Hand-over after the visit to a firm that refits older press lines. They need a gantry manipulator that hangs on one press and carries sheet parts to the next, where people now do it by hand. They fit ten lines a year with six each, so 60 a year. Each unit must go up on the hall's crane, so 1,000 kg at most.

**Where it goes.** The press has two vertical pads, 2,700 mm between centres. Each has eight M20 threads in two rows 516 mm apart, at 58 and 118 mm either side of its centre, and a horizontal 25 mm key 45 mm above its centre. The next press stands 1,000 mm from this face.

**What it must do**
- Pick up 1,150 mm inside the first press and set down 1,550 mm the other way, both from the mounting face.
- Correct for dies up to 130 mm out of line, either way.
- Take parts lying 1,150 mm below the pads' centres and lift them 300 mm before travelling. The presses open 750 mm above that level.
- Leave the other press free to close while it serves one.
- Carry 10 kg, tooling and part together, at eight parts a minute.
- Hold oiled steel and aluminium sheet, touched from above only.
- Stop the line for a missed or dropped part.
- Let nothing fall if power or air fails.
- Let one setter change the tooling in ten minutes without realigning it.

The hall has 400 V three-phase, air at 5 bar, and oil mist everywhere. A fence keeps people out.

We are a machine builder with welding and machining shops. We have no moulding or stamping tools, and our deburring tumbler takes nothing longer than 300 mm.

---

**Reaching both dies and leaving one press free**

The tool must travel 2,700 mm, yet the machine has only the 1,000 mm between the presses to retreat into. I hang a column from a beam on the first press and let the arm pass under the beam.

A single rigid arm fails at once. The column's guide stands about 510 mm outside the mounting face, so at set-down the tool is 1,040 mm beyond it. The arm needs that length on the far side of the tool, and at pick-up it would stand a metre past the die's centre. A two-stage telescope fits, but its heavy arm would travel 1,350 mm a stroke. With three stages moving 1 : 2 : 3, the arm travels 900 mm and runs a third slower.

The arm is 1,780 mm long over its ends. At pick-up its tail stops about 35 mm short of the next press, and at set-down its front is about 80 mm clear of the first. Either press can close while the other is served. I give the arm 1,020 mm of travel, which is 3,060 mm at the tool.

**Keeping weight off the fast stages**

The reach drive feels the arm's mass once, the boom's four times and the tool's nine times. So arm beams and boom are 6063 extrusions and the plates are 6061, while beam and column are welded S235. With the load and the motor's rotor I estimate 410 kg at the rack, still to be weighed.

The reach motor stands in the column and drives a rack on the arm, so it doesn't ride on the telescope. Two 50 mm toothed belts, clamped to saddle and boom, move the second stage. A 40 mm belt moves the third. The belts need no motors or power leads out on the arm.

I limit each axis to 2.4 m/s², which is 7.2 m/s² at the tool. The drives' forces allow 6% for losses:

- **Reach:** 410 kg × 2.4 = 1.0 kN. A 9.5 N m motor, 10:1 gearbox and 51 mm pinion radius give 1.75 kN continuously, at 1.07 m/s.
- **Cross:** about 530 kg, or 630 kg with the rotor's share, × 2.4 = 1.5 kN, against 1.88 kN from 7.2 N m, 10:1 and 36 mm.
- **Lift:** about 320 kg weighs 3.1 kN. With the rotor's share it feels like some 940 kg, which takes 2.3 kN more to accelerate. 16.7 N m through 20:1 on 60 mm gives 5.2 kN, and three times that for a moment. The balance cylinder leaves only 2.5 kN to the drive, which the controller caps at 4.5 kN.

At three times rated torque the gearboxes see at most 268 and 942 N m, against 414 and 975 allowed when accelerating.

The lift motor could carry everything, but it would hold 3.1 kN all day. A counterweight would add some 300 kg to the cross axis. I use a 100 mm air cylinder instead: 7,360 mm² × 0.4 MPa = 2.9 kN. The lift pinion has 40 teeth because with 36 the motor would touch the column's hood.

**Rails, column and beam**

The lift rails travel with the column and six blocks stay on the carriage. The blocks span 506 mm; with 380 mm of travel and 35 mm of overrun at each end, the rails need 956 mm, and I use 1,000. Rails on the carriage would make that plate as tall; it stays at 600 mm.

With the arm fully out, its weight puts about 1.0 kN m on the saddle. Over blocks 325 mm apart, that and the arm's own weight make 1.8 kN a block, modest for size 30. The cross blocks see the most, about 3.2 kN of pull each and 1.3 kN of weight, and are size 35.

The beam is two stock tubes, 200 × 150 × 6, stacked and welded. Bending is slight; twist governs. The overhung weight makes about 2.5 kN m. Even if the tubes twist separately, 1.25 kN m × 1.35 m / (80 GPa × 5.5 × 10⁻⁵ m⁴) = 0.4 mrad, or 0.6 mm at the tool.

Sixty a year suits laser-cut, folded and welded steel. Beam and column are stress-relieved before their rail seats are ground, because welding would pull finished seats out of line. Grinding each body's seats in one set-up keeps its rails parallel. The extrusions' rail seats are milled over their length. Small plates go through the tumbler; the long covers have their edges brushed.

**Holding oiled sheet**

Magnets won't hold aluminium, so I use eight 50 mm suction cups with oil-grip treads, rated at 66 N each, four on each tube. Counting all 10 kg as sheet, six would hold (396 − 98) × 0.5 = 149 N sideways. That is ample for the 72 N of a stroke, but thin for the 144 N of an emergency stop at twice the limit; if the cross axis stops as hard at the same moment it is 152 N, and the sheet would slip. Eight hold (528 − 98) × 0.5 = 215 N. The two more weigh some 0.45 kg, which the sheet gives up within the 10 kg. All cups share one open manifold, so a cup off the sheet breaks the vacuum and the vacuum switch stops the line.

Tubes and cups sit on their own plate. Four screws from below, two pins that fit one way only and one hose release it as it was set.

**Running into the end**

Every axis has a shock absorber of 310 J at each end. The reach axis brings ½ × 410 × 1.07² = 235 J. Its drive, pushing on at rated force, adds 1.75 kN × 25 mm = 44 J. If the tool's belt breaks, buffers under the boom's noses catch the tool.

**Leads, assembly and service**

Leads cross the beam in one large chain and drop to the column in a second. Two slim chains, one on and one in a tray beside the arm, take one air hose and one signal lead to the tool.

The column gets its rails and blocks lying on its front. The carriage is lowered on, and both are hung on the cross blocks; a driver reaches the inner screws through holes in the column's back. The cross and lift drives and the balance cylinder follow. The arm is built complete with boom, belts, saddle and reach drive, raised under the column and bolted on. Tooling, guards, the large chains and the hood come last.

Each drive slides in an oblong seat to set its backlash. One distributor greases the ten cross and lift blocks and the three pinions. The telescope's twelve blocks have lubricating plates, so no grease lines follow the arm.

**Check against the brief**

Interface and reach are met: the plates carry the pads' holes and keyway, and the tool gets 1,326 mm inside the face and 1,733 mm outside, for 1,150 and 1,550. Cross travel is met with 150 mm each way, for 130. Height is met: the cup lips work from 820 to 1,200 mm below the pads' centres, and need 850 to 1,150. The tallest thing entering a press, the arm's cable loop, stands 354 mm above the lips, so a 300 mm lift needs 654 of the 750 mm. The gap is met, as the lift motor ends 890 mm from the face, of the 1,000 there are. The free press is met with the clearances above.

Eight a minute allows 7.5 s. Two strokes of 1.29 s and four lifts of 0.74 s take 5.5 s, so it is met if gripping, releasing and waiting stay within 2 s; that is to be tested.

The 10 kg load is met by the sums: an emergency stop at twice the limit asks 144 N of the cups' 215 N, or 152 N if the cross axis stops as hard at the same moment. In a power cut the reach and cross brakes stop about as hard. The lift brake stops harder, at 14.5 kN / 940 kg = 15.4 m/s²; on the way down that asks 10 × (9.8 + 15.4) = 252 N of the cups' 528 N pull. The cups' hold on oily sheet is to be tested.

For power loss, the lift brake holds 44 N m × 20 / 0.06 m = 14.7 kN against 3.1 kN, so the column stays up: met. For air loss, the same brake holds it: met. In both cases the sheet hangs on the vacuum behind a check valve; how long it lasts on oily sheet is to be tested, and so is the cups' grip when the brakes stop a stroke at full speed. Until then this need stays open for the sheet; if it drops before someone can take it off, a vacuum reservoir must be added. Missed-part detection and the ten-minute tool change are also to be tested, and so is how the open racks and belts last in the oil mist. The supplies are met: the motors take 400 V, and the cylinder needs 4 of the 5 bar.

Mass is met on estimate. I aim for 750 kg, but my sum of the pieces is nearer 850, against the crane's 1,000.

A few more weak spots are mine. If the reach drive pushed at peak force into its stop, the energy would be 235 + 131 = 366 J, more than the absorber takes, and the steel blocks would meet; the cross drive would bring 179 + 141 = 320 J. The lift drive would pass 310 J even at rated force: ½ × 940 × 0.628² + 5,230 × 0.025 = 316 J. So the controller caps the drives' force at 2.5 kN for reach and 4.5 kN for cross and lift. That brings at most 185 + 113 = 298 J from the drives, plus 5 J from the 0.2 kN of column that the cylinder doesn't carry, and normal moves need no more than 2.5 kN. It leaves little room for error in my estimated masses, so the caps must be checked, and lowered if the sum passes 310 J, once the axes are weighed and the rotors' inertias are known. And the telescope's sag at full reach must be worked out before release and measured on the first unit.

design.py (build123d, millimetres) builds the pieces and their assembly, and ends with product, the parts list, where each made piece names the folder of its shop programs. Its other words: bodies: what moves as one, the first standing still; joins: how the copies of a body hold; joints: a tree, each at 0 in the pose drawn; loops: pins that close a linkage; couples: gears, screws, belts and cables; cables: drawn only; order: each copy with the way it comes from, and how far; show: about six seconds of the product at work; stands: false if it is held, hung or bolted down; mounted: what a wall, door or bench holds; carries: the load of its use; yearly: how many are made in a year; spec: the ratings, loads, sizes and flows of such a product; drives: what moves each axis; tools: tool points with their payload. Part 1 of 5:

FILE: design.py
import itertools
import math
from collections import defaultdict, namedtuple

from build123d import *


# Press-to-press transfer manipulator. The carriage crosses the beam along y, the column lifts along z, and
# arm, boom and tool telescope along x as 1 : 2 : 3. Beam, carriage and column count from the middle of the
# beam's face; arm, boom and tool each have a datum of their own.
AHEAD, BACK, FAR, NEAR, UP, DOWN = (1, 0, 0), (-1, 0, 0), (0, 1, 0), (0, -1, 0), (0, 0, 1), (0, 0, -1)
ORIGIN, SIDES, HALF_TURN = (0, 0, 0), (-1, 1), Rot(0, 0, 180)
STANDING, HANGING = (Align.CENTER, Align.CENTER, Align.MIN), (Align.CENTER, Align.CENTER, Align.MAX)


def row(count, pitch, middle=0):
    return [middle + (k - (count - 1) / 2) * pitch for k in range(count)]


def pairs(apart, *middles):
    return [value for middle in middles or (0,) for value in row(2, apart, middle)]


def grid(*axes):
    """Every point of the given x, y and z, each a number or a list."""
    return list(itertools.product(*[a if isinstance(a, (list, tuple)) else [a] for a in axes]))


def bolt_circle(diameter, z=0, start=45):
    return [(diameter / 2 * math.cos(a), diameter / 2 * math.sin(a), z) for a in (math.radians(start + 90 * k) for k in range(4))]


def at(point, z_dir=UP, x_dir=None):
    return Plane(origin=point, x_dir=x_dir, z_dir=z_dir).location


def carried(places, points):
    """A hole pattern as it lies on each of the placed pieces."""
    return [tuple((place * Pos(point)).position) for place in places for point in points]


# ---- Standard parts. Cap screws are of class 12.9; every screw without a lock nut is set with thread locker.
PITCH = {3: 0.5, 4: 0.7, 5: 0.8, 6: 1, 8: 1.25, 10: 1.5, 12: 1.75}  # ISO 261 coarse
TAP_DRILL = {3: 2.5, 4: 3.3, 5: 4.2, 6: 5, 8: 6.8, 10: 8.5, 12: 10.2}
CLEARANCE = {3: 3.4, 4: 4.5, 5: 5.5, 6: 6.6, 8: 9, 10: 11, 12: 13.5}  # ISO 273 medium
COUNTERBORE = {3: 6, 4: 8.5, 5: 9.5, 6: 11, 8: 15, 10: 17.5, 12: 20}
CAP_HEAD = {3: (5.5, 2.5), 4: (7, 3), 5: (8.5, 4), 6: (10, 5), 8: (13, 6), 10: (16, 8), 12: (18, 10)}  # ISO 4762 head and key
G14, PIPE_PITCH, G12, G12_PITCH = 13.16, 1.337, 20.96, 1.814  # ISO 228 G1/4 and G1/2
LEAD_IN = 0.5
EDGE_BREAK = 0.3  # on cut edges that a hand or a lead meets: plates are chamfered on the mill, sheets brushed, small pieces tumbled
BEARING_BORE, BEARING_D, BEARING_W = 20, 42, 12  # 6004
DOWEL_D, DOWEL_L, DOWEL_TIGHT = 10, 30, 0.03
PIN_L, PIN_GRIP, PIN_ROOM, SMALL_PIN, LARGE_PIN = 20, 10, 12, 6, 8  # locating pins, tight in one piece and sliding in the other
WASHER_T = 2  # ISO 7089 M10
Rail = namedtuple("Rail", "size width height waist pitch screw hole head sink total gap block_w body_w flange block_l steel_l along across thread deep kg_m block_g")
RAIL_35 = Rail(35, 34, 29, 25, 80, 8, 9, 14, 12, 48, 7.5, 100, 68, 18, 112, 80, 62, 82, 10, 18, 6.3, 1560)
RAIL_30 = Rail(30, 28, 26, 20.5, 80, 8, 9, 14, 12, 45, 6, 60, 60, 10, 97, 70, 40, 40, 8, 10, 4.5, 880)
RAIL_20 = Rail(20, 20, 17.5, 14.6, 60, 5, 6, 9.5, 8.5, 30, 4.6, 44, 44, 8, 77, 50, 36, 32, 5, 6, 2.2, 300)
RAIL_15 = Rail(15, 15, 15, 11, 60, 4, 4.5, 7.5, 5.3, 28, 4.3, 34, 34, 7, 61, 39, 26, 26, 4, 6, 1.45, 180)
OILER_T = 5  # the telescope's blocks have an oil-filled lubricating plate behind each wiper, good for 10,000 km
# End stops. Loaded and at full speed, reach brings 235 J, lift 185 J and cross 180 J. Over an absorber's stroke the unbalanced column's
# weight adds up to 80 J, or a drive that pushes on at its capped force 63 J in reach and 113 J in lift and cross.
# Each absorber takes 310 J at about 16 kN, which dowels carry.
ABSORBER_J, ABSORBER_D, ABSORBER_PITCH, ABSORBER_L, ABSORBER_STROKE = 310, 33, 1.5, 100, 25
PLUNGER_D, PISTON_D, BUTTON_D, BUTTON_L, ABSORBER_NUT_D, ABSORBER_NUT_T = 10, 16, 25, 13, 40, 6.5
STOP_T, STOP_W, STOP_H, STOP_SINK = 40, 76, 42, 17
STOP_SCREWS, STOP_PINS = (grid(s * STOP_T / 4, pairs(54), 0) for s in (1, -1))
OVERRUN = 10  # from the end of an axis to its absorber
STOP_TRAVEL = OVERRUN + ABSORBER_STROKE  # until block meets block; rails, racks, chains and cylinder all allow it
BUFFER_D, BUFFER_L, BUFFER_STUD, BUFFER_BASE = 25, 25, 16, 2  # two catch the tool's 35 J if its belt breaks
TRIP = 3  # from the end of an axis until a dog or flag reaches the rim of its switch's sensing face
SWITCH_L, SWITCH_W, SWITCH_T, SWITCH_GRIP = 32, 20, 8, 5  # placed by the middle of its square sensing face
SWITCH_CLEAR = SWITCH_W / 2 + TRIP
SWITCH_TAIL, SWITCH_HOLES = SWITCH_W / 2 - SWITCH_L, grid(-16, pairs(11.5), 0)
DOG_D, DOG_L, PEG_GRIP = 30, 35, 20  # the dogs pass the cross switches at 5 and the lift switches at 3
CLIP_W, CLIP_BAND, CLIP_LEGS, CLIP_REACH = 12, 2.3, 1.8, 8  # DIN 3016 P-clips
TERMINAL_T, TERMINAL_L, TERMINAL_BARREL = 1, 26, 5.6
IO_L, IO_W, IO_H, IO_FOOT = 140, 30, 26, 10
IO_HOLES, IO_PORTS = grid(pairs(126), 0, 0), grid(row(6, 18), 0, IO_H)
Plug = namedtuple("Plug", "thread stub d length")
POWER_PLUG, SIGNAL_PLUG = Plug(23, 10, 26, 50), Plug(12, 8, 15, 40)  # keyed M23 and M12
ELBOW_RISE, ELBOW_REACH, ELBOW_STUB, BULKHEAD_STUB = 18, 24, 8, 20
NOZZLE_STUB, NOZZLE_HEAD, NOZZLE_GAP = 7, 10, 2  # a nozzle lays grease on each pinion's teeth
NOZZLE_RISE, NOZZLE_FOOT, NOZZLE_HOLDER_W, NOZZLE_SCREWS = 37, 30, 26, grid(20, pairs(14), 0)

CROSS_RANGE, LIFT_RANGE, REACH_RANGE = (-150, 150), (-160, 220), (-1000, 20)

# ---- Drives: servo, adapter, planetary gearbox, keyed pinion, rack. Their axis is z, with the output upward.
Motor = namedtuple("Motor", "frame length flange notch notch_r pilot circle screw shaft shaft_l")
MOTOR_130, MOTOR_176 = Motor(130, 243, 12, 26, 16, 110, 145, 8, 22, 55), Motor(176, 306, 18, 29, 11, 114.3, 200, 12, 35, 79)
Gearbox = namedtuple("Gearbox", "frame length square flange notch pilot circle screw shaft shaft_l shoulder key_w key_l spigot rear_circle rear_screw adapter hub_screw plug_at motor")
GEARBOX_115 = Gearbox(115, 151, 69, 12, 20, 110, 130, 8, 32, 75, 26, 10, 40, 55, 78, 6, 21, 8, 40, MOTOR_130)
GEARBOX_142 = Gearbox(142, 132, 132, 15, 23, 130, 165, 10, 40, 108, 48, 12, 56, 66, 92, 8, 34, 10, 72, MOTOR_176)
PILOT_H, SPIGOT_H, RECESS, FIT = 10, 4, 5, 0.03  # pilots are FIT under their H7 bores
ADAPTER_WEB = 9  # under the heads of the adapter's screws
KEY_H, KEY_SUNK, KEYWAY_DEEP, KEY_START, SET_SCREW_AT = 8, 5, 3.3, 2, 11  # DIN 6885
SHAFT_OVER, PINION_TIGHT = 0.01, 0.03  # k6 and P7: a pinion is shrunk on, and this fit alone carries the peak torque
HUB_COLLAR_L, HUB_INSET, HUB_SLIT = 22, 3, 1.5  # the clamping hubs slip at 74 and 200 N m; the motors' peaks are 29 and 50
HUB_PLUG_D, HUB_PLUG_L = 17.5, 7
SOCKET_APART, SOCKET_RISE, SOCKET_FROM_REAR, SOCKET_BOX = 36, 17, 75, 32
Pinion = namedtuple("Pinion", "module teeth face hub length gearbox ratio")
CROSS_PINION = Pinion(3, 24, 30, 56, 50, GEARBOX_115, 10)
LIFT_PINION = Pinion(3, 40, 32, 64, 62, GEARBOX_142, 20)
REACH_PINION = Pinion(2, 51, 22, 56, 56, GEARBOX_115, 10)
PRESSURE_ANGLE, BACKLASH = 20, 0.08
Rack = namedtuple("Rack", "module teeth size hole_from_back holes screw sink")  # straight teeth
CROSS_RACK, LIFT_RACK, REACH_RACK = Rack(3, 108, 30, 11, 8, 8, 9), Rack(3, 54, 30, 11, 4, 8, 9), Rack(2, 222, 20, 8, 11, 6, 9)
RACK_HOLE_PITCH, RACK_DOWEL_GRIP = 125, 10  # cross and lift racks are clocked parallel to their rails, then reamed and dowelled
MESH_PLAY, LIFT_MESH_PLAY = 0.5, 1.5  # to set the backlash, a drive slides so far each way in its oblong seat


def pitch_radius(pinion):
    return pinion.module * pinion.teeth / 2


def rack_distance(rack, pinion):
    """From the back of a rack to its pinion's axis."""
    return rack.size - rack.module + pitch_radius(pinion)


def rack_length(rack):
    return rack.teeth * math.pi * rack.module


def rack_holes(rack, z=0):
    return grid(row(rack.holes, RACK_HOLE_PITCH), rack.hole_from_back, z)


def rack_dowels(rack, z=0):
    return grid(pairs((rack.holes - 2) * RACK_HOLE_PITCH), rack.hole_from_back, z)


def clip_rise(d):
    return d / 2 + CLIP_BAND


def clip_screws(clips, z=0):
    return [point for d, place in clips for point in carried([place], [(d / 2 + CLIP_REACH, 0, z)])]


def rail_holes(rail, length, z=0):
    return grid(row(int((length - 40) // rail.pitch) + 1, rail.pitch), 0, z)


def block_holes(rail, above=0):
    return grid(pairs(rail.along), pairs(rail.across), rail.total + above)


def nozzle_holder_at(drive, pinion, plate_t, away):
    """On the far side of the plate that carries the drive, facing away from the pinion."""
    return drive * at((0, 0, plate_t), UP, away) * Pos(pitch_radius(pinion) + pinion.module + NOZZLE_GAP + NOZZLE_STUB, 0)


def motor_sockets(motor):
    return grid(pairs(SOCKET_APART), motor.frame / 2 + SOCKET_RISE, SOCKET_FROM_REAR - motor.length)


# ---- Beam
# Beam and column are welded in fixtures and stress-relieved; then their datum faces and rail seats are ground, each in one set-up.
GRINDING = 0.5
RELIEF_W, RELIEF_DEEP = 4, 0.5  # the wheel runs out into a groove at each shoulder
BEAM_L, TUBE_H, TUBE_D, TUBE_WALL, TUBE_R, CAP_T = 3000, 200, 150, 6, 12, 6
MOUNT_W, MOUNT_H, MOUNT_T, MOUNT_HOLE, MOUNT_ROWS = 300, 600, 20 - GRINDING, 24, 516  # M20 bolts into the press
MOUNT_Y, MOUNT_COLUMNS = (BEAM_L - MOUNT_W) / 2, pairs(60, *pairs(176))
MOUNT_KEY_W, MOUNT_KEY_DEEP, MOUNT_KEY_Z = 25, 8, 45
FIXTURE_HOLE, MOUNT_FIXTURES = 6.6, grid(0, pairs(200), pairs(300))  # they hold the plate for milling
GUSSET_L, GUSSET_H, GUSSET_T, GUSSET_EYE, GUSSET_EYE_AT = 130, 100, 20, 50, (-68, 40)
PAD_L, PAD_H, PAD_T, PAD_SEAT = 1020, 390, 20, 15
PAD_FIXTURES = grid(0, row(3, 400), pairs(230))
SPARE_HOLES_Y, FACE_HOLES_Z = pairs(146, -780), 129
CROSS_GAUGE, CROSS_BLOCKS_APART = 300, 416
CROSS_DRIVE_Y, CROSS_DRIVE_Z, CROSS_STOP_Z = -318, 34, -56
CROSS_RACK_Z = CROSS_DRIVE_Z + rack_distance(CROSS_RACK, CROSS_PINION)
PAD_SHOULDERS = [(s * (CROSS_GAUGE - RAIL_35.width) / 2, s) for s in SIDES] + [(CROSS_RACK_Z, -1)]  # z, and the side on which the seat lies
CROSS_RAILS = [at(p, BACK, FAR) for p in grid(-PAD_SEAT, 0, pairs(CROSS_GAUGE))]
CROSS_BLOCKS = [rail * Pos(x, 0) for rail in CROSS_RAILS for x in pairs(CROSS_BLOCKS_APART)]
CROSS_RACK_AT = at((-PAD_SEAT, 0, CROSS_RACK_Z), BACK, FAR)
PAD_STOPS = [at((-PAD_SEAT, s * (PAD_L - STOP_T) / 2, CROSS_STOP_Z), BACK, (0, -s, 0)) for s in SIDES]
CROSS_DOG_Y, CROSS_DOG_Z = 485, -183
CROSS_DOGS = grid(-PAD_SEAT, pairs(2 * CROSS_DOG_Y), CROSS_DOG_Z)
BEAM_EARTH = at((TUBE_D, 1130, 140), AHEAD, UP)
TANK_D, TANK_L, TANK_END_R, TANK_X, TANK_Y, TANK_FEET, TANK_FOOT_T, TANK_OUTLET_Z = 160, 470, 45, -96, 780, 184, 5, -130
REGULATOR_AXIS, REGULATOR_L = 52, 80

# ---- Energy chains: outside width, height, wall and outer radius of the loop.
Chain = namedtuple("Chain", "width height wall radius")
CROSS_CHAIN, LIFT_CHAIN, SLIM_CHAIN = Chain(140, 84, 6, 165), Chain(140, 86, 6, 186), Chain(46, 34, 4, 59)
CHAIN_SCREWS, SLIM_SCREWS = 110, 26
LINK_PITCH, LINK_PLATE, LINK_PIN, LINK_PLAY, LINK_BEND = 35, 2.4, 20, 0.2, (-0.02, 52)  # no link bends back, nor does the first on its towed end
LINK_R = SLIM_CHAIN.radius - SLIM_CHAIN.height / 2
EndLink = namedtuple("EndLink", "rise length holes_x locking")  # from its pin
TOW_END, TRAY_END = EndLink(18, 40, -19, True), EndLink(20, 26, -19, False)
BOX_Y, BOX_L, BOX_HOLES_Y, BOX_FLOOR = 1022, 120, (1092, 1127), 6  # the connector box at the fixed end
CROSS_LOOP_Y = -408
CROSS_CHAIN_END_Y, CROSS_CHAIN_FIX_Y = -272, 990
CHAIN_FOOT_Y, CHAIN_FOOT_L, CHAIN_FOOT_T = -310, 30, 6  # it lets the loop pass over the tab's edge
LIFT_CHAIN_Y, LIFT_LOOP_Z, LIFT_CHAIN_START_Z, LIFT_CHAIN_END_Z, CHAIN_FIX = 337, 467, 340, -440, 30
SLIM_CHAIN_Y, CHAIN_PLAY, CHAIN_LAP = -260, 0.5, 10
CROSS_SPLIT_Y, LIFT_SPLIT_Z = 0, -125  # where the fixed and the moving part of each large chain meet

# ---- Carriage
CARRIAGE_T, CARRIAGE_H, CARRIAGE_NEAR, CORNER = 30, 600, -415, 10
CARRIAGE_FAR, CARRIAGE_WINDOW, LEAD_NOTCH, LEAD_NOTCH_Y = 350, (110, 380, 20), (100, 60, 15), -118
CARRIAGE_BACK = -PAD_SEAT - RAIL_35.total
CARRIAGE_FACE = CARRIAGE_BACK - CARRIAGE_T
LINE_HOLE_D, LINE_HOLE_AT = 50, (-377, 173)
LIFT_GAUGE, LIFT_BLOCK_PITCH, LIFT_ABSORBER_Z = 232, 197, 245
LIFT_SEAT = CARRIAGE_FACE - RAIL_35.total
LIFT_BLOCKS = [at(p, AHEAD, UP) for p in grid(LIFT_SEAT, pairs(LIFT_GAUGE), row(3, LIFT_BLOCK_PITCH))]
# Pins square the two axes: one row of lift blocks is pushed against two, and the plate hangs by two on the upper cross blocks
LIFT_PINS = grid(CARRIAGE_FACE, (RAIL_35.block_w + LARGE_PIN - LIFT_GAUGE) / 2, pairs(2 * LIFT_BLOCK_PITCH))
CROSS_PINS = grid(CARRIAGE_BACK, pairs(CROSS_BLOCKS_APART), (CROSS_GAUGE + RAIL_35.block_w + LARGE_PIN) / 2)
CROSS_ABSORBER_Y = PAD_L / 2 - 1.5 * STOP_T - STOP_TRAVEL - CROSS_RANGE[1]
CROSS_ABSORBERS = [at((CARRIAGE_BACK, s * CROSS_ABSORBER_Y, CROSS_STOP_Z), AHEAD, (0, s, 0)) for s in SIDES]
LIFT_ABSORBERS = [at((CARRIAGE_FACE, 0, s * LIFT_ABSORBER_Z), BACK, (0, 0, s)) for s in SIDES]
CROSS_SWITCH_Y, CROSS_SWITCH_Z = CROSS_DOG_Y - DOG_D / 2 - SWITCH_CLEAR - CROSS_RANGE[1], -190  # their screws lie below the beam
LIFT_SWITCH_Y, LIFT_SWITCH_Z = 58, 286
CROSS_SWITCHES = [at(p, AHEAD, UP) for p in grid(CARRIAGE_BACK, pairs(2 * CROSS_SWITCH_Y), CROSS_SWITCH_Z)]
LIFT_SWITCHES = [at((CARRIAGE_FACE, LIFT_SWITCH_Y, s * LIFT_SWITCH_Z), BACK, (0, 0, s)) for s in SIDES]
CARRIAGE_EARTHS = [at(p, AHEAD, UP) for p in grid(CARRIAGE_BACK, [190, 265], 214)]
# Clips keep the leads and grease lines on the plate, clear of the racks, rails and stops that pass
MOTOR_LANES = ((13, -42), (7, -13), (10, 14), (7, 40))  # diameter and y: lift power and encoder, cross power and encoder
CROSS_LEADS_Z, LIFT_LEADS_Z, SWITCH_LANE_Y, SWITCH_LANE_Z, CLIP_Z = (90, 62), -286, 110, -245, 212
DRIVER_HOLE_D, DRIVER_Y = 20, (CROSS_BLOCKS_APART - RAIL_35.along) / 2  # a driver reaches the inner block screws and two clips through the column
GREASE_FRONT_Y, GREASE_BACK_Y, GREASE_ROWS = -205, -130, ((-117, DOWN), (-80, UP), (117, UP))  # a row's z, and the way to its blocks
GREASE_PINION_Y = -246
BACK_CLIPS = [(d, at((CARRIAGE_BACK, y, z), AHEAD, legs)) for d, y, z, legs in (
    *[(d, y, CLIP_Z, NEAR) for d, y in MOTOR_LANES], *[(d, y, -CLIP_Z, NEAR) for d, y in MOTOR_LANES[:2]],
    *grid(10, SWITCH_LANE_Y, [CLIP_Z, -55, -CLIP_Z], [NEAR]), *grid(4, pairs(400), SWITCH_LANE_Z, [UP]),
    *grid(10, GREASE_BACK_Y, [185, 0], [FAR]), (10, -300, CLIP_Z, UP))]
FACE_CLIPS = [(d, at((CARRIAGE_FACE, y, z), BACK, legs)) for d, y, z, legs in (
    (20, -215, LIFT_LEADS_Z, UP), (10, -DRIVER_Y, CROSS_LEADS_Z[0], DOWN), (7, -DRIVER_Y, CROSS_LEADS_Z[1], DOWN), (4, GREASE_PINION_Y, 0, FAR),
    *grid(4, LIFT_SWITCH_Y, pairs(2 * CLIP_Z), [NEAR]), (10, GREASE_FRONT_Y, 0, NEAR), *[(4, -70, *r) for r in GREASE_ROWS])]
LUBE_W, LUBE_H, LUBE_T, LUBE_NIPPLE, LUBE_OUTLETS = 62, 90, 30, 10, row(5, 17)
LUBE_AT, LUBE_HOLES = at((CARRIAGE_FACE, -313, 191), BACK, NEAR), grid(pairs(24), 36, 0)
LUBE_PINION_PORTS = grid(row(3, 16), -LUBE_H / 2, LUBE_T / 2)
SHEET_T, SHEET_R, STOUT_T, STOUT_R = 2, 2, 3, 3  # guards and tray stand free, and take the stouter sheet
CORNER_GAP_L = 50  # of the reliefs where the folds of guard and hood meet
GUARD_L, GUARD_H, GUARD_LIP, GUARD_SCREWS = 142, 450, 52, row(3, 200)
CHAIN_PLATE_T, CHAIN_PLATE_R, CHAIN_PLATE_FOOT, CHAIN_PLATE_FAR = 6, 8, 263, 410
CHAIN_PLATE_BACK = CARRIAGE_BACK + CHAIN_PLATE_T
CHAIN_PLATE_TOP = TUBE_H + 2 * CROSS_CHAIN.radius - CROSS_CHAIN.height - CHAIN_FOOT_T
CHAIN_PLATE_STEP = (255, 384)  # beyond it the plate stays under the lift chain's loop at its lowest
CHAIN_PLATE_SCREWS = (row(8, 100, -45), 279)
CHAIN_TAB_Y, CHAIN_TAB_W = -325, 66
CHAIN_TAB_NOTCH = 18  # where the loop passes at the end stop
SLOT_W, SLOT_H, SLOTS = 8, 72, grid(row(27, 20, -62), 358)
HOSE_HOLE_D, CROSSING_Z = 20, 322  # where leads and hoses cross above the carriage plate
POST_D, POST_L, POSTS = 18, 200, grid(CHAIN_PLATE_BACK, [-110, 225], 307)  # they are tied to these posts
CARRIAGE_IO = at((CHAIN_PLATE_BACK, 100, 422), AHEAD, FAR)
HOUSING_L, HOUSING_SQUARE, HOUSING_ROUND, HOUSING_FLOOR = 155, 144, 186, 38
HOUSING_FLANGE_D, HOUSING_FLANGE_T, HOUSING_CIRCLE, HOUSING_SPIGOT = 200, 20, 174, 50
HOUSING_SCREWS = bolt_circle(HOUSING_CIRCLE, start=0)[1:]  # none behind the rack
HOUSING_GAP, HOUSING_GAP_FROM_AXIS, HOUSING_SIGHT_D, HOUSING_SIGHT_Z = (26, 82), 52, 14, 110
HOUSING_NOZZLE = at((0, -HOUSING_SQUARE / 2, 70), NEAR)
CYLINDER_X, CYLINDER_Y, CYLINDER_Z, CYLINDER_OUT = -177, 310, -168, 260
CYLINDER_BORE, CYLINDER_STROKE, CYLINDER_L, CYLINDER_E, CYLINDER_CAP = 100, 460, 598, 112, 45  # ISO 15552, ports G1/2
CYLINDER_SCREWS, CYLINDER_COLLAR, CYLINDER_COLLAR_L, ROD_D, ROD_NOSE, ROD_THREAD, ROD_THREAD_L = 89, 55, 38, 25, 51, 20, 40
BRACKET_T, BRACKET_R, BRACKET_W, BRACKET_H = 12, 16, 122, 135
HOSE_HOLE_Y = CYLINDER_Y + CYLINDER_E / 2 + ELBOW_RISE
BRACKET_SCREWS = (pairs(50, CYLINDER_Y - 3), pairs(64, CYLINDER_Z + 70))
ROD_NUT_H, COUPLER_D, COUPLER_L, COUPLER_DEEP = 10, 45, 82, 32  # the rod's floating joint
COUPLER_Z = CYLINDER_Z - ROD_NOSE - CYLINDER_OUT - ROD_NUT_H - 2
LUG_Z, LUG_H, LUG_LAP = COUPLER_Z - COUPLER_L - ROD_NUT_H - 5, 130, 30

# ---- Column
COLUMN_W, COLUMN_FRONT, COLUMN_TOP, SHELL_T, SHELL_R = 390, -465, 505, 5, 8
SLOPE_TOP_X, SLOPE_FOOT_Z = -228, 222
BACK_W, BACK_T, RAIL_SEAT_DEEP, RAIL_SEAT_W = 406, 20, 2, 42
RAIL_SEATS_Y = pairs(LIFT_GAUGE - RAIL_35.width + RAIL_SEAT_W)  # each rail lies against the inner side of its seat
RAIL_RELIEFS_Y = pairs(LIFT_GAUGE - RAIL_35.width + RELIEF_W)
BACK_OUT = LIFT_SEAT + RAIL_SEAT_DEEP
BACK_IN = BACK_OUT - BACK_T
BACK_WINDOW, BACK_WINDOWS_Z = (150, 250, 25), (-355, -65)
FRONT_WINDOW, FRONT_WINDOW_Z = (280, 520, 25), -390
SIDE_WINDOW, ACCESS_X, ACCESS_Z = (164, 140, 15), -304, -590
ACCESS_W, ACCESS_H, ACCESS_T = 208, 184, 4
ACCESS_SCREWS = (pairs(ACCESS_W - 20, ACCESS_X), pairs(ACCESS_H - 20, ACCESS_Z))
BULKHEAD_X, GLAND_X, FITTINGS_Z, GLAND_THREAD = -287, -239, -632, 20
LIFT_RAIL_L, LIFT_RAIL_Z = 1000, -35
LIFT_RAILS = [at(p, AHEAD, UP) for p in grid(LIFT_SEAT, pairs(LIFT_GAUGE), LIFT_RAIL_Z)]
RAIL_STOP_D, RAIL_STOP_L, RAIL_STOPS = 40, 32, grid(LIFT_SEAT, RAIL_SEATS_Y, 489)
LIFT_DOGS = [(BACK_OUT, LIFT_SWITCH_Y, s * (LIFT_SWITCH_Z + SWITCH_CLEAR + DOG_D / 2) - end) for s, end in zip(SIDES, LIFT_RANGE[::-1])]
STOP_REACH = LIFT_ABSORBER_Z + STOP_T + STOP_TRAVEL
COLUMN_STOPS = [at((BACK_OUT, 0, -STOP_REACH - LIFT_RANGE[1]), AHEAD, UP), at((BACK_OUT, 0, STOP_REACH - LIFT_RANGE[0]), AHEAD, DOWN)]
LIFT_RACK_Y = -BACK_W / 2 - 1  # clear of the plate's cut edge
LIFT_RACK_AT = at((BACK_OUT + GRINDING, LIFT_RACK_Y, -208), BACK, DOWN)
RACK_BAR_LAP, RACK_BAR_OUT, RACK_BAR_T = 15, 20, 12
LIFT_DRIVE_Y, LIFT_DRIVE_Z = LIFT_RACK_Y - rack_distance(LIFT_RACK, LIFT_PINION), -181
HOUSING_AT = at((CARRIAGE_FACE, LIFT_DRIVE_Y, LIFT_DRIVE_Z), BACK, FAR)
LIFT_CHAIN_LEG_X = CHAIN_PLATE_BACK - 2 * (LIFT_CHAIN.radius - LIFT_CHAIN.height)
FOOT_TOP, FOOT_T, FOOT_W, FOOT_FRONT, FOOT_BACK, SADDLE_T = -690.5, 25 - GRINDING, 430, -562, -60, 30
SADDLE_TOP = FOOT_TOP - FOOT_T
SADDLE_UNDER = SADDLE_TOP - SADDLE_T
FOOT_WINDOW, FOOT_WINDOW_X = (280, 330, 30), -312
FOOT_BOLTS, FOOT_BOLT_SINK = grid(-100, row(3, 170)) + grid(-520, row(3, 110)), 13
FOOT_DOWELS = [(-100, 85), (-520, -55)]
SADDLE_FRONT_HOLES = row(3, 172)  # spare
HOOD_TOP_X, HOOD_TOP_Z, HOOD_KNEE_Z, HOOD_BACK = -487, -92, -650, -424
HOOD_SCREWS_X, HOOD_SCREWS_Z, HOOD_KEEPERS = -435, (-394, -643), 264
SKIRT_FROM, SKIRT_TO, SKIRT_H, SKIRT_SCREWS_X = -550, -72, 73, (-512, -110)
REACH_DRIVE_X, REACH_DRIVE_Y, SADDLE_BLOCKS_X, SADDLE_CLAMP_X, SADDLE_STOPS_X = -300, 5, (-505, -180), -409, (-440, -220)
SADDLE_STOPS = [at((x, 0, SADDLE_UNDER), DOWN, way) for x, way in zip(SADDLE_STOPS_X, (BACK, AHEAD))]
SKIRT_OUT = -FOOT_W / 2 - SHEET_T
STRIP_L, STRIP_W, STRIPS_X, STRIP_SCREWS_Z = 89, 22, (-366, -270), (-10, -24)  # each strip carries a reach switch on its inner face
STRIPS = [Pos(x, SKIRT_OUT, SADDLE_TOP) for x in STRIPS_X]
STRIP_SWITCH = at((0, 0, SWITCH_W / 2 - STRIP_L), FAR, DOWN)
SADDLE_LEAD_HOLE, SADDLE_LEAD_AT = 14, (-318, -140)
CHAIN_SHELF_X, CHAIN_SHELF_W, CHAIN_SHELF_T, CHAIN_SHELF_SCREWS_Z = -320, 50, 4, -738
COLUMN_EARTH = at((BACK_IN, 115, -620), BACK, UP)  # in line with the front window
COLUMN_IO = at((BACK_IN, -92, -575), BACK, UP)
CROSS_DRIVE = at((CARRIAGE_FACE, CROSS_DRIVE_Y, CROSS_DRIVE_Z), AHEAD, DOWN)
LIFT_DRIVE = at((CARRIAGE_FACE - HOUSING_L, LIFT_DRIVE_Y, LIFT_DRIVE_Z), AHEAD, NEAR)
REACH_DRIVE = at((REACH_DRIVE_X, REACH_DRIVE_Y, SADDLE_TOP), DOWN, BACK)
CROSS_NOZZLE_HOLDER, REACH_NOZZLE_HOLDER = nozzle_holder_at(CROSS_DRIVE, CROSS_PINION, CARRIAGE_T, FAR), nozzle_holder_at(REACH_DRIVE, REACH_PINION, SADDLE_T, AHEAD)
NOZZLE_AT, SADDLE_GREASE_HOLE, SADDLE_GREASE_AT = at((0, 0, NOZZLE_RISE), AHEAD), 8, (-404, REACH_DRIVE_Y)

# ---- Belts, idlers and clamps: HTD 8M in polyurethane, whose round teeth are 5.2 wide
BELT_PITCH, BELT_T, BELT_TOOTH, ARM_BELT_W, BOOM_BELT_W = 8, 5.6, 3.4, 50, 40
IDLERS_APART, IDLER_D, IDLER_FLANGE_D, IDLER_FLANGE_T, IDLER_BORE, IDLER_PLAY = 1600, 68.5, 80, 2, 37, 1
BELT_BACK, BELT_LAND = IDLER_D / 2 + BELT_T, IDLER_D / 2 + BELT_TOOTH
AXLE_COLLAR, AXLE_END, AXLE_TIGHT, IDLER_SEAT = 25, 17, 0.01, BEARING_D - 0.02  # bearing seats k5 and N7
CLAMP_L, CLAMP_T, CLAMP_EDGE, CLAMP_GROOVES, CLAMP_GROOVE_W, CLAMP_GROOVE_DEEP = 104, 10, 12, 14, 5.4, 3.8  # six teeth of each belt end
CLAMP_GROOVE_R, CLAMP_GROOVE_MOUTH = 2.5, 6.6
BELT_SQUEEZE = 0.2  # the tension flattens the teeth so far on an idler; a clamp squeezes as much, then seats on its pad's rims
CLAMP_LAND = BELT_LAND + BELT_SQUEEZE
RIM_H, RIM_PLAY, SADDLE_CLAMP_SINK = BELT_BACK - CLAMP_LAND + CLAMP_GROOVE_DEEP, 2.4, 11


def idler_width(belt_w):
    return belt_w + 2 * (IDLER_PLAY + IDLER_FLANGE_T)


def clamp_holes(belt_w, z=0):
    return grid(pairs(64), pairs(belt_w + CLAMP_EDGE), z)


# ---- Arm: from its middle, at the seat of its top rails
ARM_X, ARM_Z = 135, SADDLE_UNDER - RAIL_30.total
ARM_L, ARM_W, ARM_H, ARM_INSIDE, ARM_GAUGE, ARM_RAIL_L = 1700, 400, 85, 240, 360, 1680
ARM_WALL, ARM_PORT, ARM_SPARE_HOLES = 5, (133, -29), (pairs(28, *pairs(1242)), -36)
DECK_L, DECK_W, DECK_T, DECK_TOP, DECK_CLAMP_X = 1490, 280, 10, -9, 147
DECK_UNDER, DECK_SCREWS = DECK_TOP - DECK_T, (row(7, 240), pairs(260))
DECK_PINS = grid(pairs(1200), DECK_SCREWS[1][1], DECK_UNDER)  # the left beam is the datum; the right one finds its place on the boom's blocks
DECK_PIN_TRAVEL = 2  # beam and rack are each located by their rear pin; the front one lies in a slot, and only keeps them in line
DECK_WINDOW, DECK_WINDOWS_X, DECK_DRIVER_HOLE = (190, 70, 20), (-480, -240, 0, 310), 10
BOOM_RAIL_L, BOOM_RAIL_Z = 1660, -72
SHOULDER_H, SHOULDER_W, DIE_STOCK = 3, 6, 1  # the seats of deck and rails are milled
ARM_LEDGE_Y, ARM_SHOULDER_Y, ARM_SHOULDER_Z = DECK_W / 2 + 0.5, (ARM_GAUGE - RAIL_30.width) / 2, BOOM_RAIL_Z + RAIL_20.width / 2
END_T, END_TOP, END_UNDER, END_NOTCH_W, END_NOTCH_Z, END_SINK = 15, 23, -88, 124, -21, 9
BELTS_APART, ARM_IDLER_Z = 160, -4
CHEEK_T, CHEEK_H, CHEEK_BEHIND, CHEEK_AHEAD, TENSION_Z = 10, 50, 22, 42, (9, -12)
CHEEKS_APART = idler_width(ARM_BELT_W) + 2 * IDLER_PLAY + CHEEK_T
TENSION_Y = pairs(CHEEKS_APART, *pairs(BELTS_APART))
BAR_L, BAR_WEB, BAR_SECTION = 390, 4, ((0, -5), (25, -5), (25, 2), (4, 22), (0, 22))
GUIDE_L, GUIDE_W, GUIDE_H, GUIDE_WALL, GUIDES_APART, GUIDE_SCREWS = 1460, 30, 30, 2, 180, row(4, 460)
ARM_RAILS = [Pos(0, y) for y in pairs(ARM_GAUGE)]
SADDLE_BLOCKS = [Pos(p) for p in grid(SADDLE_BLOCKS_X, pairs(ARM_GAUGE), ARM_Z)]
BOOM_RAIL_AT = at((0, ARM_INSIDE / 2, BOOM_RAIL_Z), NEAR, AHEAD)
REACH_RACK_AT = at((0, REACH_DRIVE_Y + rack_distance(REACH_RACK, REACH_PINION), DECK_TOP), UP, BACK)
REACH_RACK_PINS = sorted(carried([REACH_RACK_AT], rack_dowels(REACH_RACK)))
DECK_ABSORBERS = [at((x - ARM_X + s * (STOP_T + STOP_TRAVEL) - end, 0, DECK_TOP), UP, (-s, 0, 0)) for x, s, end in zip(SADDLE_STOPS_X, SIDES, REACH_RANGE[::-1])]
TRAY_L, TRAY_W, TRAY_H, TRAY_TOP, TRAY_FLANGE, TRAY_FLOOR, TRAY_LIP = 1000, 90, 130, -17, 45, 72, 20
TRAY_SCREWS_X, TRAY_SCREWS_Z = row(3, 240) + pairs(930), -51
TRAY_SIDE_WINDOWS = ((row(7, 120), 80), (pairs(930), 40))  # middles and length
TRAY_TOP_WINDOWS = ((row(11, 80), 56), (pairs(930), 30))
TRAY_FLOOR_SLOT = 24  # the chain's side plates glide on unbroken strips beside the floor's windows
RAMP_FLAT, RAMP_L, RAMP_W, RAMP_ANGLE = 6, 20, 47, 6  # a lip leads the chain onto each end of the floor
ARM_CHAIN_FIX_X, TOOL_CHAIN_FIX_X = 194, 126
FLAG_L, FLAG_H, FLAG_T, FLAG_SLOT, FLAG_HOLES = 60, 18, 4, 10, grid(pairs(24), 0, 0)  # the flags pass the reach switches at 5
FLAGS = [at((x - ARM_X - end + s * (SWITCH_CLEAR + FLAG_L / 2), -ARM_W / 2, -6), NEAR, AHEAD) for x, s, end in zip(STRIPS_X, SIDES, REACH_RANGE[::-1])]

# ---- Boom: from its middle, on the line of its idlers
BOOM_X, BOOM_Z = 770, -858
BOOM_L, BOOM_W, BOOM_H, BOOM_WEB, BOOM_CHANNEL_W, BOOM_CHANNEL_DEEP, BOOM_RIDGE_Y = 1496, 100, 56, 5, 68, 4, 41
BOOM_KEY_Z, BOOM_KEY_W, BOOM_KEY_DEEP = ARM_Z + BOOM_RAIL_Z - BOOM_Z, 14, 2
TONGUE_W, TONGUE_H = BOOM_KEY_W - 0.3, BOOM_KEY_DEEP - 0.5
BOOM_PORTS, BOOM_PIN = ((41, -19), (33, 15)), (41, -4)  # screws and a pin for each nose cheek
NOSE_AHEAD, NOSE_R, NOSE_SEAT = 42, 24, 14
NOSE_IN, NOSE_BEHIND = idler_width(BOOM_BELT_W) / 2 + IDLER_PLAY, (IDLERS_APART - BOOM_L) / 2
# Two M6 screws from each nose's tip draw its axle along slots in the cheeks: 40 mm of belt in all, to 700 N a strand
TAKE_UP, AXLE_SLOT_DEEP, DRAW_Y, DRAW_SEAT = 10, 17, 33, 34
BOOM_AXLE_L = 2 * (NOSE_IN + AXLE_SLOT_DEEP) - 1
CARRIER_L, CARRIER_SCREWS, CARRIER_GRIP, CARRIERS_X = 126, 104, 17, (-315, 85)
CARRIER_T = (ARM_INSIDE - BOOM_W) / 2 - RAIL_20.total
WING_X, WING_T, WING_SCREWS = -67, 8, 40
WING_TOP = ARM_Z + ARM_IDLER_Z - BELT_BACK - BOOM_Z
CARRIERS = [at((x, s * BOOM_W / 2, BOOM_KEY_Z), (0, s, 0), (-s, 0, 0)) for s in SIDES for x in CARRIERS_X]
WINGS = [at((WING_X, s * BOOM_W / 2, BOOM_KEY_Z), (0, s, 0), (-s, 0, 0)) for s in SIDES]
WING_CLAMPS = [at((WING_X, y, ARM_Z + ARM_IDLER_Z - CLAMP_LAND - BOOM_Z), DOWN, AHEAD) for y in pairs(BELTS_APART)]
TOOL_GAUGE, TOOL_RAIL_L = 84, 1494  # one rail is clocked to the boom's milled side, the other follows the blocks
TOOL_RAILS = [at(p, DOWN, AHEAD) for p in grid(0, pairs(TOOL_GAUGE), -BOOM_H / 2)]

# ---- Tool: from midway between its tubes, on top of its plate
TOOL_X, TOOL_Z = 1436, BOOM_Z - BOOM_H / 2 - RAIL_15.total
TOOL_FROM, TOOL_TO, TOOL_W, TOOL_T, TOOL_EAR_FROM, TOOL_EAR_TO, TOOL_EAR_Y = -252, 28, 126, 12, -152, 40, -152
TOOL_BLOCKS = [at(p, DOWN, AHEAD) for p in grid([-204, -20], pairs(TOOL_GAUGE), RAIL_15.total)]
TOOL_CLAMP_X, FLUSH_SINK, TOOL_SINK = -114, 5.5, 4.5
# A bar across each end of the plate meets buffers under the noses, just beyond the reach axis's own stops
STRIKER, STRIKER_L, STRIKER_HOLES = 12, 104, grid(0, pairs(55), 0)
STRIKERS = [Pos(TOOL_FROM + STRIKER / 2, 0), Pos(TOOL_TO - STRIKER / 2, 0)]
NOSE_LUG_X, NOSE_LUG_T, NOSE_LUG_Z = TOOL_X + TOOL_TO - BOOM_X + REACH_RANGE[1] + STOP_TRAVEL + 1 + BUFFER_L - IDLERS_APART / 2, 18, TOOL_Z - TOOL_T + 1 - BOOM_Z
NOSE_BUFFERS = grid(NOSE_LUG_X, pairs(NOSE_IN + BOOM_W / 2), NOSE_LUG_Z + BUFFER_D / 2)
# The tooling comes off as it is set: four screws from below, two pins that fit one way only, and one push-in hose
TOOLING_L, TOOLING_W, TOOLING_T = 184, 120, 10
TOOLING_UNDER = -TOOL_T - TOOLING_T
TOOLING_SCREWS, TOOLING_PINS = ([-36, 18], pairs(86)), [(10, 12, -TOOL_T), (-58, 0, -TOOL_T)]
PIPE_D, PIPE_WALL, PIPE_L, PIPES_APART, PIPE_Z, SLIT = 25, 3, 1000, 134, -48, 2
HOLDER_L, HOLDER_T, HOLDER_UNDER, HOLDER_SCREWS, HOLDER_PINCH = 46, 20, 28, 32, -20
HOLDERS = [at((s * PIPES_APART / 2, y, PIPE_Z), UP, (s, 0, 0)) for s in SIDES for y in pairs(96)]
RING_D, RING_T, RING_JAW, RING_UNDER, RING_PINCH, SLEEVE_D, SLEEVE_L = 40, 26, 32, 35, -23, 16, 10
STEM_IN, STEM_OUT, STEM_W, STEM_H = 29, 13, 26, 24
CUP_D, CUP_H, CUP_HEX, CUP_INNER_Y = 50, 37, 6, 125
CUP_OUT = RING_JAW / 2 + SLEEVE_L + STEM_IN
CUP_CLAMPS = [at((s * PIPES_APART / 2, y, PIPE_Z), UP, (s, 0, 0)) for s, far in zip(SIDES, (330, 275)) for y in (-far, -CUP_INNER_Y, CUP_INNER_Y, far)]
CUP_LIP_Z = PIPE_Z + RING_PINCH - STEM_H / 2 - CUP_HEX - CUP_H
TOW_X, TOW_W, TOW_T, RISER_Y, RISER_L, RISER_SCREWS = 12, 44, 6, -85, 36, 24
TOW_Z = ARM_Z + TRAY_TOP - STOUT_T - TRAY_END.rise - 2 * LINK_R + TOW_END.rise - TOOL_Z
EJECTOR_L, EJECTOR_W, EJECTOR_H, EJECTOR_PORT_Z, EJECTOR_PORTS_Y = 90, 80, 26, 9, (-28, -8)
EJECTOR_AT, EJECTOR_HOLES = Pos(-101, -110), grid(pairs(60), 24, 0)
MANIFOLD_L, MANIFOLD_W, MANIFOLD_H, MANIFOLD_PORTS_X, MANIFOLD_PORT_Z = 70, 30, 18, row(4, 12), 8  # the hoses pass between the tooling's screws
MANIFOLD_X, MANIFOLD_Y = -9, -22
MANIFOLD_AT, MANIFOLD_HOLES = at((MANIFOLD_X, MANIFOLD_Y, TOOLING_UNDER), DOWN, AHEAD), [(-29, -9, 0), (29, 9, 0)]

# Each slim chain starts at a towed end, and ends on the tray; that end moves "gain" times as far as the reach axis.
Slim = namedtuple("Slim", "name towed_by start links tray_x gain")
SHELF_TOP = ARM_Z + TRAY_TOP + TRAY_END.rise + 2 * LINK_R - TOW_END.rise
TOWED_PIN = Pos(-TOW_END.holes_x, 0, TOW_END.rise)
ARM_CHAIN = Slim("arm chain", "column", Pos(CHAIN_SHELF_X, SLIM_CHAIN_Y, SHELF_TOP) * TOWED_PIN, 23, ARM_CHAIN_FIX_X, 1)
TOOL_CHAIN = Slim("tool chain", "tool", at((TOOL_X + TOW_X, SLIM_CHAIN_Y, TOOL_Z + TOW_Z), DOWN, BACK) * TOWED_PIN, 39, TOOL_CHAIN_FIX_X, 2)

# The cups' lips are the lowest point.
BEAM = Pos(0, 0, -TOOL_Z - CUP_LIP_Z)
ARM, BOOM, TOOL = BEAM * Pos(ARM_X, 0, ARM_Z), BEAM * Pos(BOOM_X, 0, BOOM_Z), BEAM * Pos(TOOL_X, 0, TOOL_Z)


# ---- Features, for use inside BuildPart. "out" is the way that the hole's mouth faces.
def plane_x(x):
    return Plane.YZ.offset(x)


def plane_y(y):
    return Plane.XZ.offset(-y)


def slab(xs, ys, zs, mode=Mode.ADD):
    with Locations((sum(xs) / 2, sum(ys) / 2, sum(zs) / 2)):
        Box(abs(xs[1] - xs[0]), abs(ys[1] - ys[0]), abs(zs[1] - zs[0]), mode=mode)


def boss(points, out, d, height):
    with Locations(*[at(p, out) for p in points]):
        Cylinder(d / 2, height, align=STANDING)


def drill(points, out, d, depth):
    with Locations(*[at(p, out) for p in points]):
        Cylinder(d / 2, depth, align=HANGING, mode=Mode.SUBTRACT)


def tap(points, out, size, depth, blind=False):
    drill(points, out, size, depth)
    if blind:
        drill(points, out, TAP_DRILL[size], depth + 2 * PITCH[size])


def screw_holes(points, out, size, depth, sink=0):
    drill(points, out, CLEARANCE[size], depth)
    if sink:
        drill(points, out, COUNTERBORE[size], sink)


def seat(points, out, d, depth):
    """A bore that locates something, with its lead-in."""
    drill(points, out, d, depth)
    with Locations(*[at(p, out) for p in points]):
        Cone(d / 2, d / 2 + LEAD_IN, LEAD_IN, align=HANGING, mode=Mode.SUBTRACT)


def oblong_seat(point, out, along, d, travel, depth):
    """A seat in which a round part slides one way, with its lead-in."""
    mouth = Plane(origin=point, x_dir=along, z_dir=-Vector(out))
    with BuildSketch(mode=Mode.PRIVATE) as shape:
        SlotCenterToCenter(travel, d)
    with BuildSketch(mode=Mode.PRIVATE) as rim:
        SlotCenterToCenter(travel, d + 2 * LEAD_IN)
    extrude(mouth * shape.sketch, depth, mode=Mode.SUBTRACT)
    extrude(mouth * rim.sketch, LEAD_IN, taper=45, mode=Mode.SUBTRACT)


def pin_seats(points, out, d, depth=PIN_GRIP):
    seat(points, out, d - DOWEL_TIGHT, depth)


def pin_holes(points, out, d, depth=PIN_ROOM):
    seat(points, out, d + FIT, depth)


def stop_fixings(places, out, through=0):
    """Threads and pin seats for stop blocks: blind, or through a plate of the given thickness."""
    tap(carried(places, STOP_SCREWS), out, 8, through or 13, blind=not through)
    pin_seats(carried(places, STOP_PINS), out, LARGE_PIN)


def outline(corners):
    """A face from its corners, (u, v) or (u, v, radius)."""
    area = sum(a[0] * b[1] - b[0] * a[1] for a, b in zip(corners, [*corners[1:], corners[0]]))
    with BuildSketch() as shape:
        Polygon(*[c[:2] for c in (corners if area > 0 else corners[::-1])], align=None)
        for u, v, radius in (c for c in corners if len(c) == 3):
            fillet(shape.vertices().sort_by_distance((u, v, 0))[0], radius)
    return shape.sketch


def turned(profile, mode=Mode.ADD):
    """Revolves (diameter, z) corners about z."""
    revolve(Plane.XZ * outline([(c[0] / 2, *c[1:]) for c in profile]), Axis.Z, mode=mode)


def folded(line, thickness, radius):
    """The section of a bent sheet that lies to the left of a line."""
    points = [Vector(p) for p in line]
    ways = [(b - a).normalized() for a, b in zip(points, points[1:])]
    lefts = [Vector(-way.Y, way.X) for way in ways]
    near, far = [], []
    for point, before, after in zip(points, [lefts[0], *lefts], [*lefts, lefts[-1]]):
        other = point + (before + after) * (thickness / (1 + before.dot(after)))
        turn = before.cross(after).Z
        radii = [(), ()] if abs(turn) < 1e-9 else [(radius + thickness,), (radius,)][::1 if turn > 0 else -1]
        near.append((point.X, point.Y, *radii[0]))
        far.append((other.X, other.Y, *radii[1]))
    return outline(near + far[::-1])


def break_edges(piece, size, longer_than):
    """Breaks the square edges that laser or saw leave round a piece and its windows; with a size of 0 it stays as cut."""
    normals = defaultdict(list)
    for face in piece.faces() if size else ():
        for edge in face.edges().filter_by(lambda e: round(e.length, 2) > longer_than and not e.is_closed):
            normals[edge].append(face.normal_at(edge @ 0.5))
    if normals:
        chamfer([edge for edge, (one, *others) in normals.items() if any(abs(one.dot(other)) < 0.1 for other in others)], size)


def mirrored(half):
    """The corners of a shape that is symmetric in u, from those of one half."""
    return [*half, *[(-c[0], *c[1:]) for c in half[::-1]]]


def hexagon(flats, z, height, mode=Mode.ADD):
    with BuildSketch(Plane.XY.offset(z)) as shape:
        RegularPolygon(flats / 2, 6, major_radius=False)
    extrude(shape.sketch, height, mode=mode)


def square(size, corner, notch=0, notch_r=0):
    """A motor's or gearbox's section: cut corners, or notches for the flange screws."""
    with BuildSketch() as shape:
        Rectangle(size, size)
        chamfer(shape.vertices(), corner)
        if notch:
            with GridLocations(size, size, 2, 2):
                RectangleRounded(2 * notch, 2 * notch, notch_r, mode=Mode.SUBTRACT)
    return shape.sketch


# ---- Beam pieces
def beam_tube(side):
    with BuildPart() as tube:
        with BuildSketch(Plane.XZ):
            with Locations((TUBE_D / 2, side * TUBE_H / 2)):
                RectangleRounded(TUBE_D, TUBE_H, TUBE_R)
                RectangleRounded(TUBE_D - 2 * TUBE_WALL, TUBE_H - 2 * TUBE_WALL, TUBE_R - TUBE_WALL, mode=Mode.SUBTRACT)
        extrude(amount=BEAM_L / 2 - CAP_T, both=True)
        tap(grid(0, SPARE_HOLES_Y + pairs(TANK_FEET, TANK_Y), side * FACE_HOLES_Z), BACK, 6, TUBE_WALL)
    return tube.part


def make_lower_tube():
    return beam_tube(-1)

def make_upper_tube():
    with BuildPart() as tube:
        add(beam_tube(1))
        along = [CROSS_CHAIN_FIX_Y] + [s * y for s in SIDES for y in BOX_HOLES_Y]
        tap(grid(pairs(CHAIN_SCREWS, TUBE_D / 2), along, TUBE_H), UP, 6, TUBE_WALL)
        tap([BEAM_EARTH.position], AHEAD, 6, TUBE_WALL)
    return tube.part


def make_beam_cap(edge=EDGE_BREAK):
    with BuildPart() as cap:
        side, seam = TUBE_D / 2, TUBE_R / 2
        half = [(side, -TUBE_H, TUBE_R), (side, -seam), (side - seam, 0), (side, seam), (side, TUBE_H, TUBE_R)]
        extrude(Plane.XZ * outline(mirrored(half)), CAP_T / 2, both=True)
        break_edges(cap.part, edge, CAP_T)
    return cap.part


def make_mounting_plate():
    with BuildPart() as plate:
        with BuildSketch(Plane.YZ):
            RectangleRounded(MOUNT_W, MOUNT_H, CORNER)
        extrude(amount=MOUNT_T)
        slab((MOUNT_T - MOUNT_KEY_DEEP, MOUNT_T), pairs(MOUNT_W), pairs(MOUNT_KEY_W, MOUNT_KEY_Z), Mode.SUBTRACT)
        drill(grid(MOUNT_T, MOUNT_COLUMNS, pairs(MOUNT_ROWS)), AHEAD, MOUNT_HOLE, MOUNT_T)
        drill(MOUNT_FIXTURES, BACK, FIXTURE_HOLE, MOUNT_T)
    return plate.part


def make_gusset():
    with BuildPart() as gusset:
        with BuildSketch(Plane.XZ):
            add(outline([(0, 0), (0, GUSSET_H), (-GUSSET_L / 2, GUSSET_H), (-GUSSET_L, GUSSET_H / 2), (-GUSSET_L, 0)]))
            with Locations(GUSSET_EYE_AT):
                Circle(GUSSET_EYE / 2, mode=Mode.SUBTRACT)
        extrude(amount=GUSSET_T / 2, both=True)
    return gusset.part


def make_rail_pad():
    with BuildPart() as pad:
        with BuildSketch(Plane.YZ):
            RectangleRounded(PAD_L, PAD_H, CORNER)
        extrude(amount=-PAD_SEAT)
        for s in SIDES:  # shoulders for the rails and the rack
            slab((-PAD_T, -PAD_SEAT), pairs(PAD_L), (s * CROSS_RACK_Z, s * (CROSS_GAUGE - RAIL_35.width) / 2))
        for z, s in PAD_SHOULDERS:
            slab((-PAD_SEAT, RELIEF_DEEP - PAD_SEAT), pairs(PAD_L), (z, z + s * RELIEF_W), Mode.SUBTRACT)
        holes = carried(CROSS_RAILS, rail_holes(RAIL_35, PAD_L)) + carried([CROSS_RACK_AT], rack_holes(CROSS_RACK))
        tap(holes + CROSS_DOGS, BACK, 8, PAD_SEAT)
        stop_fixings(PAD_STOPS, BACK, PAD_SEAT)
        seat(carried([CROSS_RACK_AT], rack_dowels(CROSS_RACK)), BACK, CROSS_RACK.screw - DOWEL_TIGHT, PAD_SEAT)
        drill(PAD_FIXTURES, AHEAD, FIXTURE_HOLE, PAD_T)
    return pad.part


def make_stop_block():
    with BuildPart() as block:
        with BuildSketch():
            RectangleRounded(STOP_T, STOP_W, 2)
        extrude(amount=STOP_H)
        screw_holes(carried([Pos(0, 0, STOP_H)], STOP_SCREWS), UP, 8, STOP_H, STOP_SINK)
        pin_holes(STOP_PINS, DOWN, LARGE_PIN, STOP_H)
    return block.part


def make_absorber_block():
    with BuildPart() as block:
        add(make_stop_block())
        tap([(-STOP_T / 2, 0, STOP_H / 2)], BACK, ABSORBER_D, STOP_T)
    return block.part


# ---- Carriage pieces
def make_carriage_plate():
    with BuildPart() as plate:
        with BuildSketch(plane_x(CARRIAGE_FACE)) as shape:
            with Locations(((CARRIAGE_NEAR + CARRIAGE_FAR) / 2, 0)):
                Rectangle(CARRIAGE_FAR - CARRIAGE_NEAR, CARRIAGE_H)
            chamfer(shape.vertices(), CORNER)
            RectangleRounded(*CARRIAGE_WINDOW, mode=Mode.SUBTRACT)
            with Locations(LINE_HOLE_AT):
                Circle(LINE_HOLE_D / 2, mode=Mode.SUBTRACT)
            with Locations((LEAD_NOTCH_Y, -CARRIAGE_H / 2)):
                RectangleRounded(*LEAD_NOTCH, mode=Mode.SUBTRACT)
        extrude(amount=CARRIAGE_T)
        screw_holes(carried(CROSS_BLOCKS, block_holes(RAIL_35, CARRIAGE_T)), BACK, 10, CARRIAGE_T, 11)
        screw_holes(carried(LIFT_BLOCKS, block_holes(RAIL_35, CARRIAGE_T)), AHEAD, 10, CARRIAGE_T, 11)
        oblong_seat(CROSS_DRIVE.position, BACK, UP, GEARBOX_115.pilot, 2 * MESH_PLAY, CARRIAGE_T)
        oblong_seat(HOUSING_AT.position, BACK, FAR, HOUSING_SPIGOT, 2 * LIFT_MESH_PLAY, RECESS)
        tap(carried([CROSS_DRIVE], bolt_circle(GEARBOX_115.circle)), BACK, 8, 16, blind=True)
        tap(carried([HOUSING_AT], HOUSING_SCREWS) + grid(CARRIAGE_FACE, *BRACKET_SCREWS), BACK, 10, CARRIAGE_T)
        for absorbers, pins, out in ((LIFT_ABSORBERS, LIFT_PINS, BACK), (CROSS_ABSORBERS, CROSS_PINS, AHEAD)):
            stop_fixings(absorbers, out)
            pin_seats(pins, out, LARGE_PIN)
        tap(grid(CARRIAGE_BACK, *CHAIN_PLATE_SCREWS), AHEAD, 8, CARRIAGE_T)
        tap(carried([LUBE_AT], LUBE_HOLES) + clip_screws(FACE_CLIPS), BACK, 5, 12, blind=True)
        tap(carried([CROSS_NOZZLE_HOLDER], NOZZLE_SCREWS) + clip_screws(BACK_CLIPS), AHEAD, 5, 12, blind=True)
        tap(carried(CARRIAGE_EARTHS, [ORIGIN]), AHEAD, 6, 13, blind=True)
        tap(carried(LIFT_SWITCHES, SWITCH_HOLES), BACK, 3, 6, blind=True)
        tap(carried(CROSS_SWITCHES, SWITCH_HOLES), AHEAD, 3, 6, blind=True)
        for y, out in ((CARRIAGE_NEAR, NEAR), (CARRIAGE_FAR, FAR)):
            tap(grid(CARRIAGE_BACK - CARRIAGE_T / 2, y, GUARD_SCREWS), out, 5, 10, blind=True)
    return plate.part


def make_guard(edge=EDGE_BREAK):
    with BuildPart() as guard:
        bend = STOUT_T + STOUT_R
        extrude(folded([(-CARRIAGE_T, 0), (STOUT_T, 0), (STOUT_T, GUARD_L)], STOUT_T, STOUT_R), GUARD_H / 2 - bend, both=True)
        channel = [(GUARD_LIP, GUARD_H / 2), (0, GUARD_H / 2), (0, -GUARD_H / 2), (GUARD_LIP, -GUARD_H / 2)]
        extrude(plane_y(GUARD_L) * folded(channel, STOUT_T, STOUT_R), GUARD_L - 3 * bend)
        screw_holes(grid(-CARRIAGE_T / 2, 0, GUARD_SCREWS), NEAR, 5, STOUT_T)
        break_edges(guard.part, edge, CORNER_GAP_L)
    return guard.part


def make_chain_plate(edge=EDGE_BREAK):
    near, tab_far = pairs(CHAIN_TAB_W, CHAIN_TAB_Y)
    root = CHAIN_PLATE_TOP - CHAIN_PLATE_T - CHAIN_PLATE_R
    relief, shoulder = root - CHAIN_PLATE_T, CARRIAGE_H / 2 - 2
    step_y, step_z = CHAIN_PLATE_STEP
    with BuildPart() as plate:
        with BuildSketch(plane_x(CARRIAGE_BACK)):
            add(outline([
                (CARRIAGE_NEAR, CHAIN_PLATE_FOOT), (CHAIN_PLATE_FAR, CHAIN_PLATE_FOOT, CORNER), (CHAIN_PLATE_FAR, step_z, 3),
                (step_y, step_z, CORNER), (step_y, CHAIN_PLATE_TOP, CORNER),
                (tab_far + SLOT_W, CHAIN_PLATE_TOP), (tab_far + SLOT_W, relief, 3), (tab_far, relief, 3), (tab_far, root),
                (near, root), (near, shoulder, CORNER), (CARRIAGE_NEAR, shoulder, CORNER)]))
            with Locations(*SLOTS):
                SlotOverall(SLOT_H, SLOT_W, rotation=90, mode=Mode.SUBTRACT)
            with Locations((HOSE_HOLE_Y, CROSSING_Z)):
                Circle(HOSE_HOLE_D / 2, mode=Mode.SUBTRACT)
        extrude(amount=CHAIN_PLATE_T)
        tab = [(TUBE_D, CHAIN_PLATE_TOP), (CARRIAGE_BACK, CHAIN_PLATE_TOP), (CARRIAGE_BACK, relief)]
        extrude(plane_y(tab_far) * folded(tab, CHAIN_PLATE_T, CHAIN_PLATE_R), CHAIN_TAB_W)
        slab((0, TUBE_D), (near, near + CHAIN_TAB_NOTCH), (root, CHAIN_PLATE_TOP), Mode.SUBTRACT)
        screw_holes(grid(CHAIN_PLATE_BACK, *CHAIN_PLATE_SCREWS) + POSTS, AHEAD, 8, CHAIN_PLATE_T)
        tap(grid(pairs(CHAIN_SCREWS, TUBE_D / 2), CHAIN_FOOT_Y, CHAIN_PLATE_TOP), UP, 6, CHAIN_PLATE_T)
        tap(grid(CHAIN_PLATE_BACK, pairs(CHAIN_SCREWS, LIFT_CHAIN_Y), LIFT_CHAIN_START_Z + CHAIN_FIX), AHEAD, 6, CHAIN_PLATE_T)
        tap(carried([CARRIAGE_IO], IO_HOLES), AHEAD, 4, CHAIN_PLATE_T)
        break_edges(plate.part, edge, CHAIN_PLATE_T)
    return plate.part


def make_tie_post():
    with BuildPart() as post:
        Cylinder(POST_D / 2, POST_L, align=STANDING)
        tap([ORIGIN], DOWN, 8, 17, blind=True)
    return post.part


def make_nozzle_holder():
    with BuildPart() as holder:
        line = [(-STOUT_T, NOZZLE_RISE + 7), (-STOUT_T, 0), (NOZZLE_FOOT, 0)]
        extrude(Plane.XZ * folded(line, STOUT_T, STOUT_R), NOZZLE_HOLDER_W / 2, both=True)
        screw_holes(NOZZLE_SCREWS, DOWN, 5, STOUT_T)
        tap([NOZZLE_AT.position], AHEAD, 6, STOUT_T)
    return holder.part
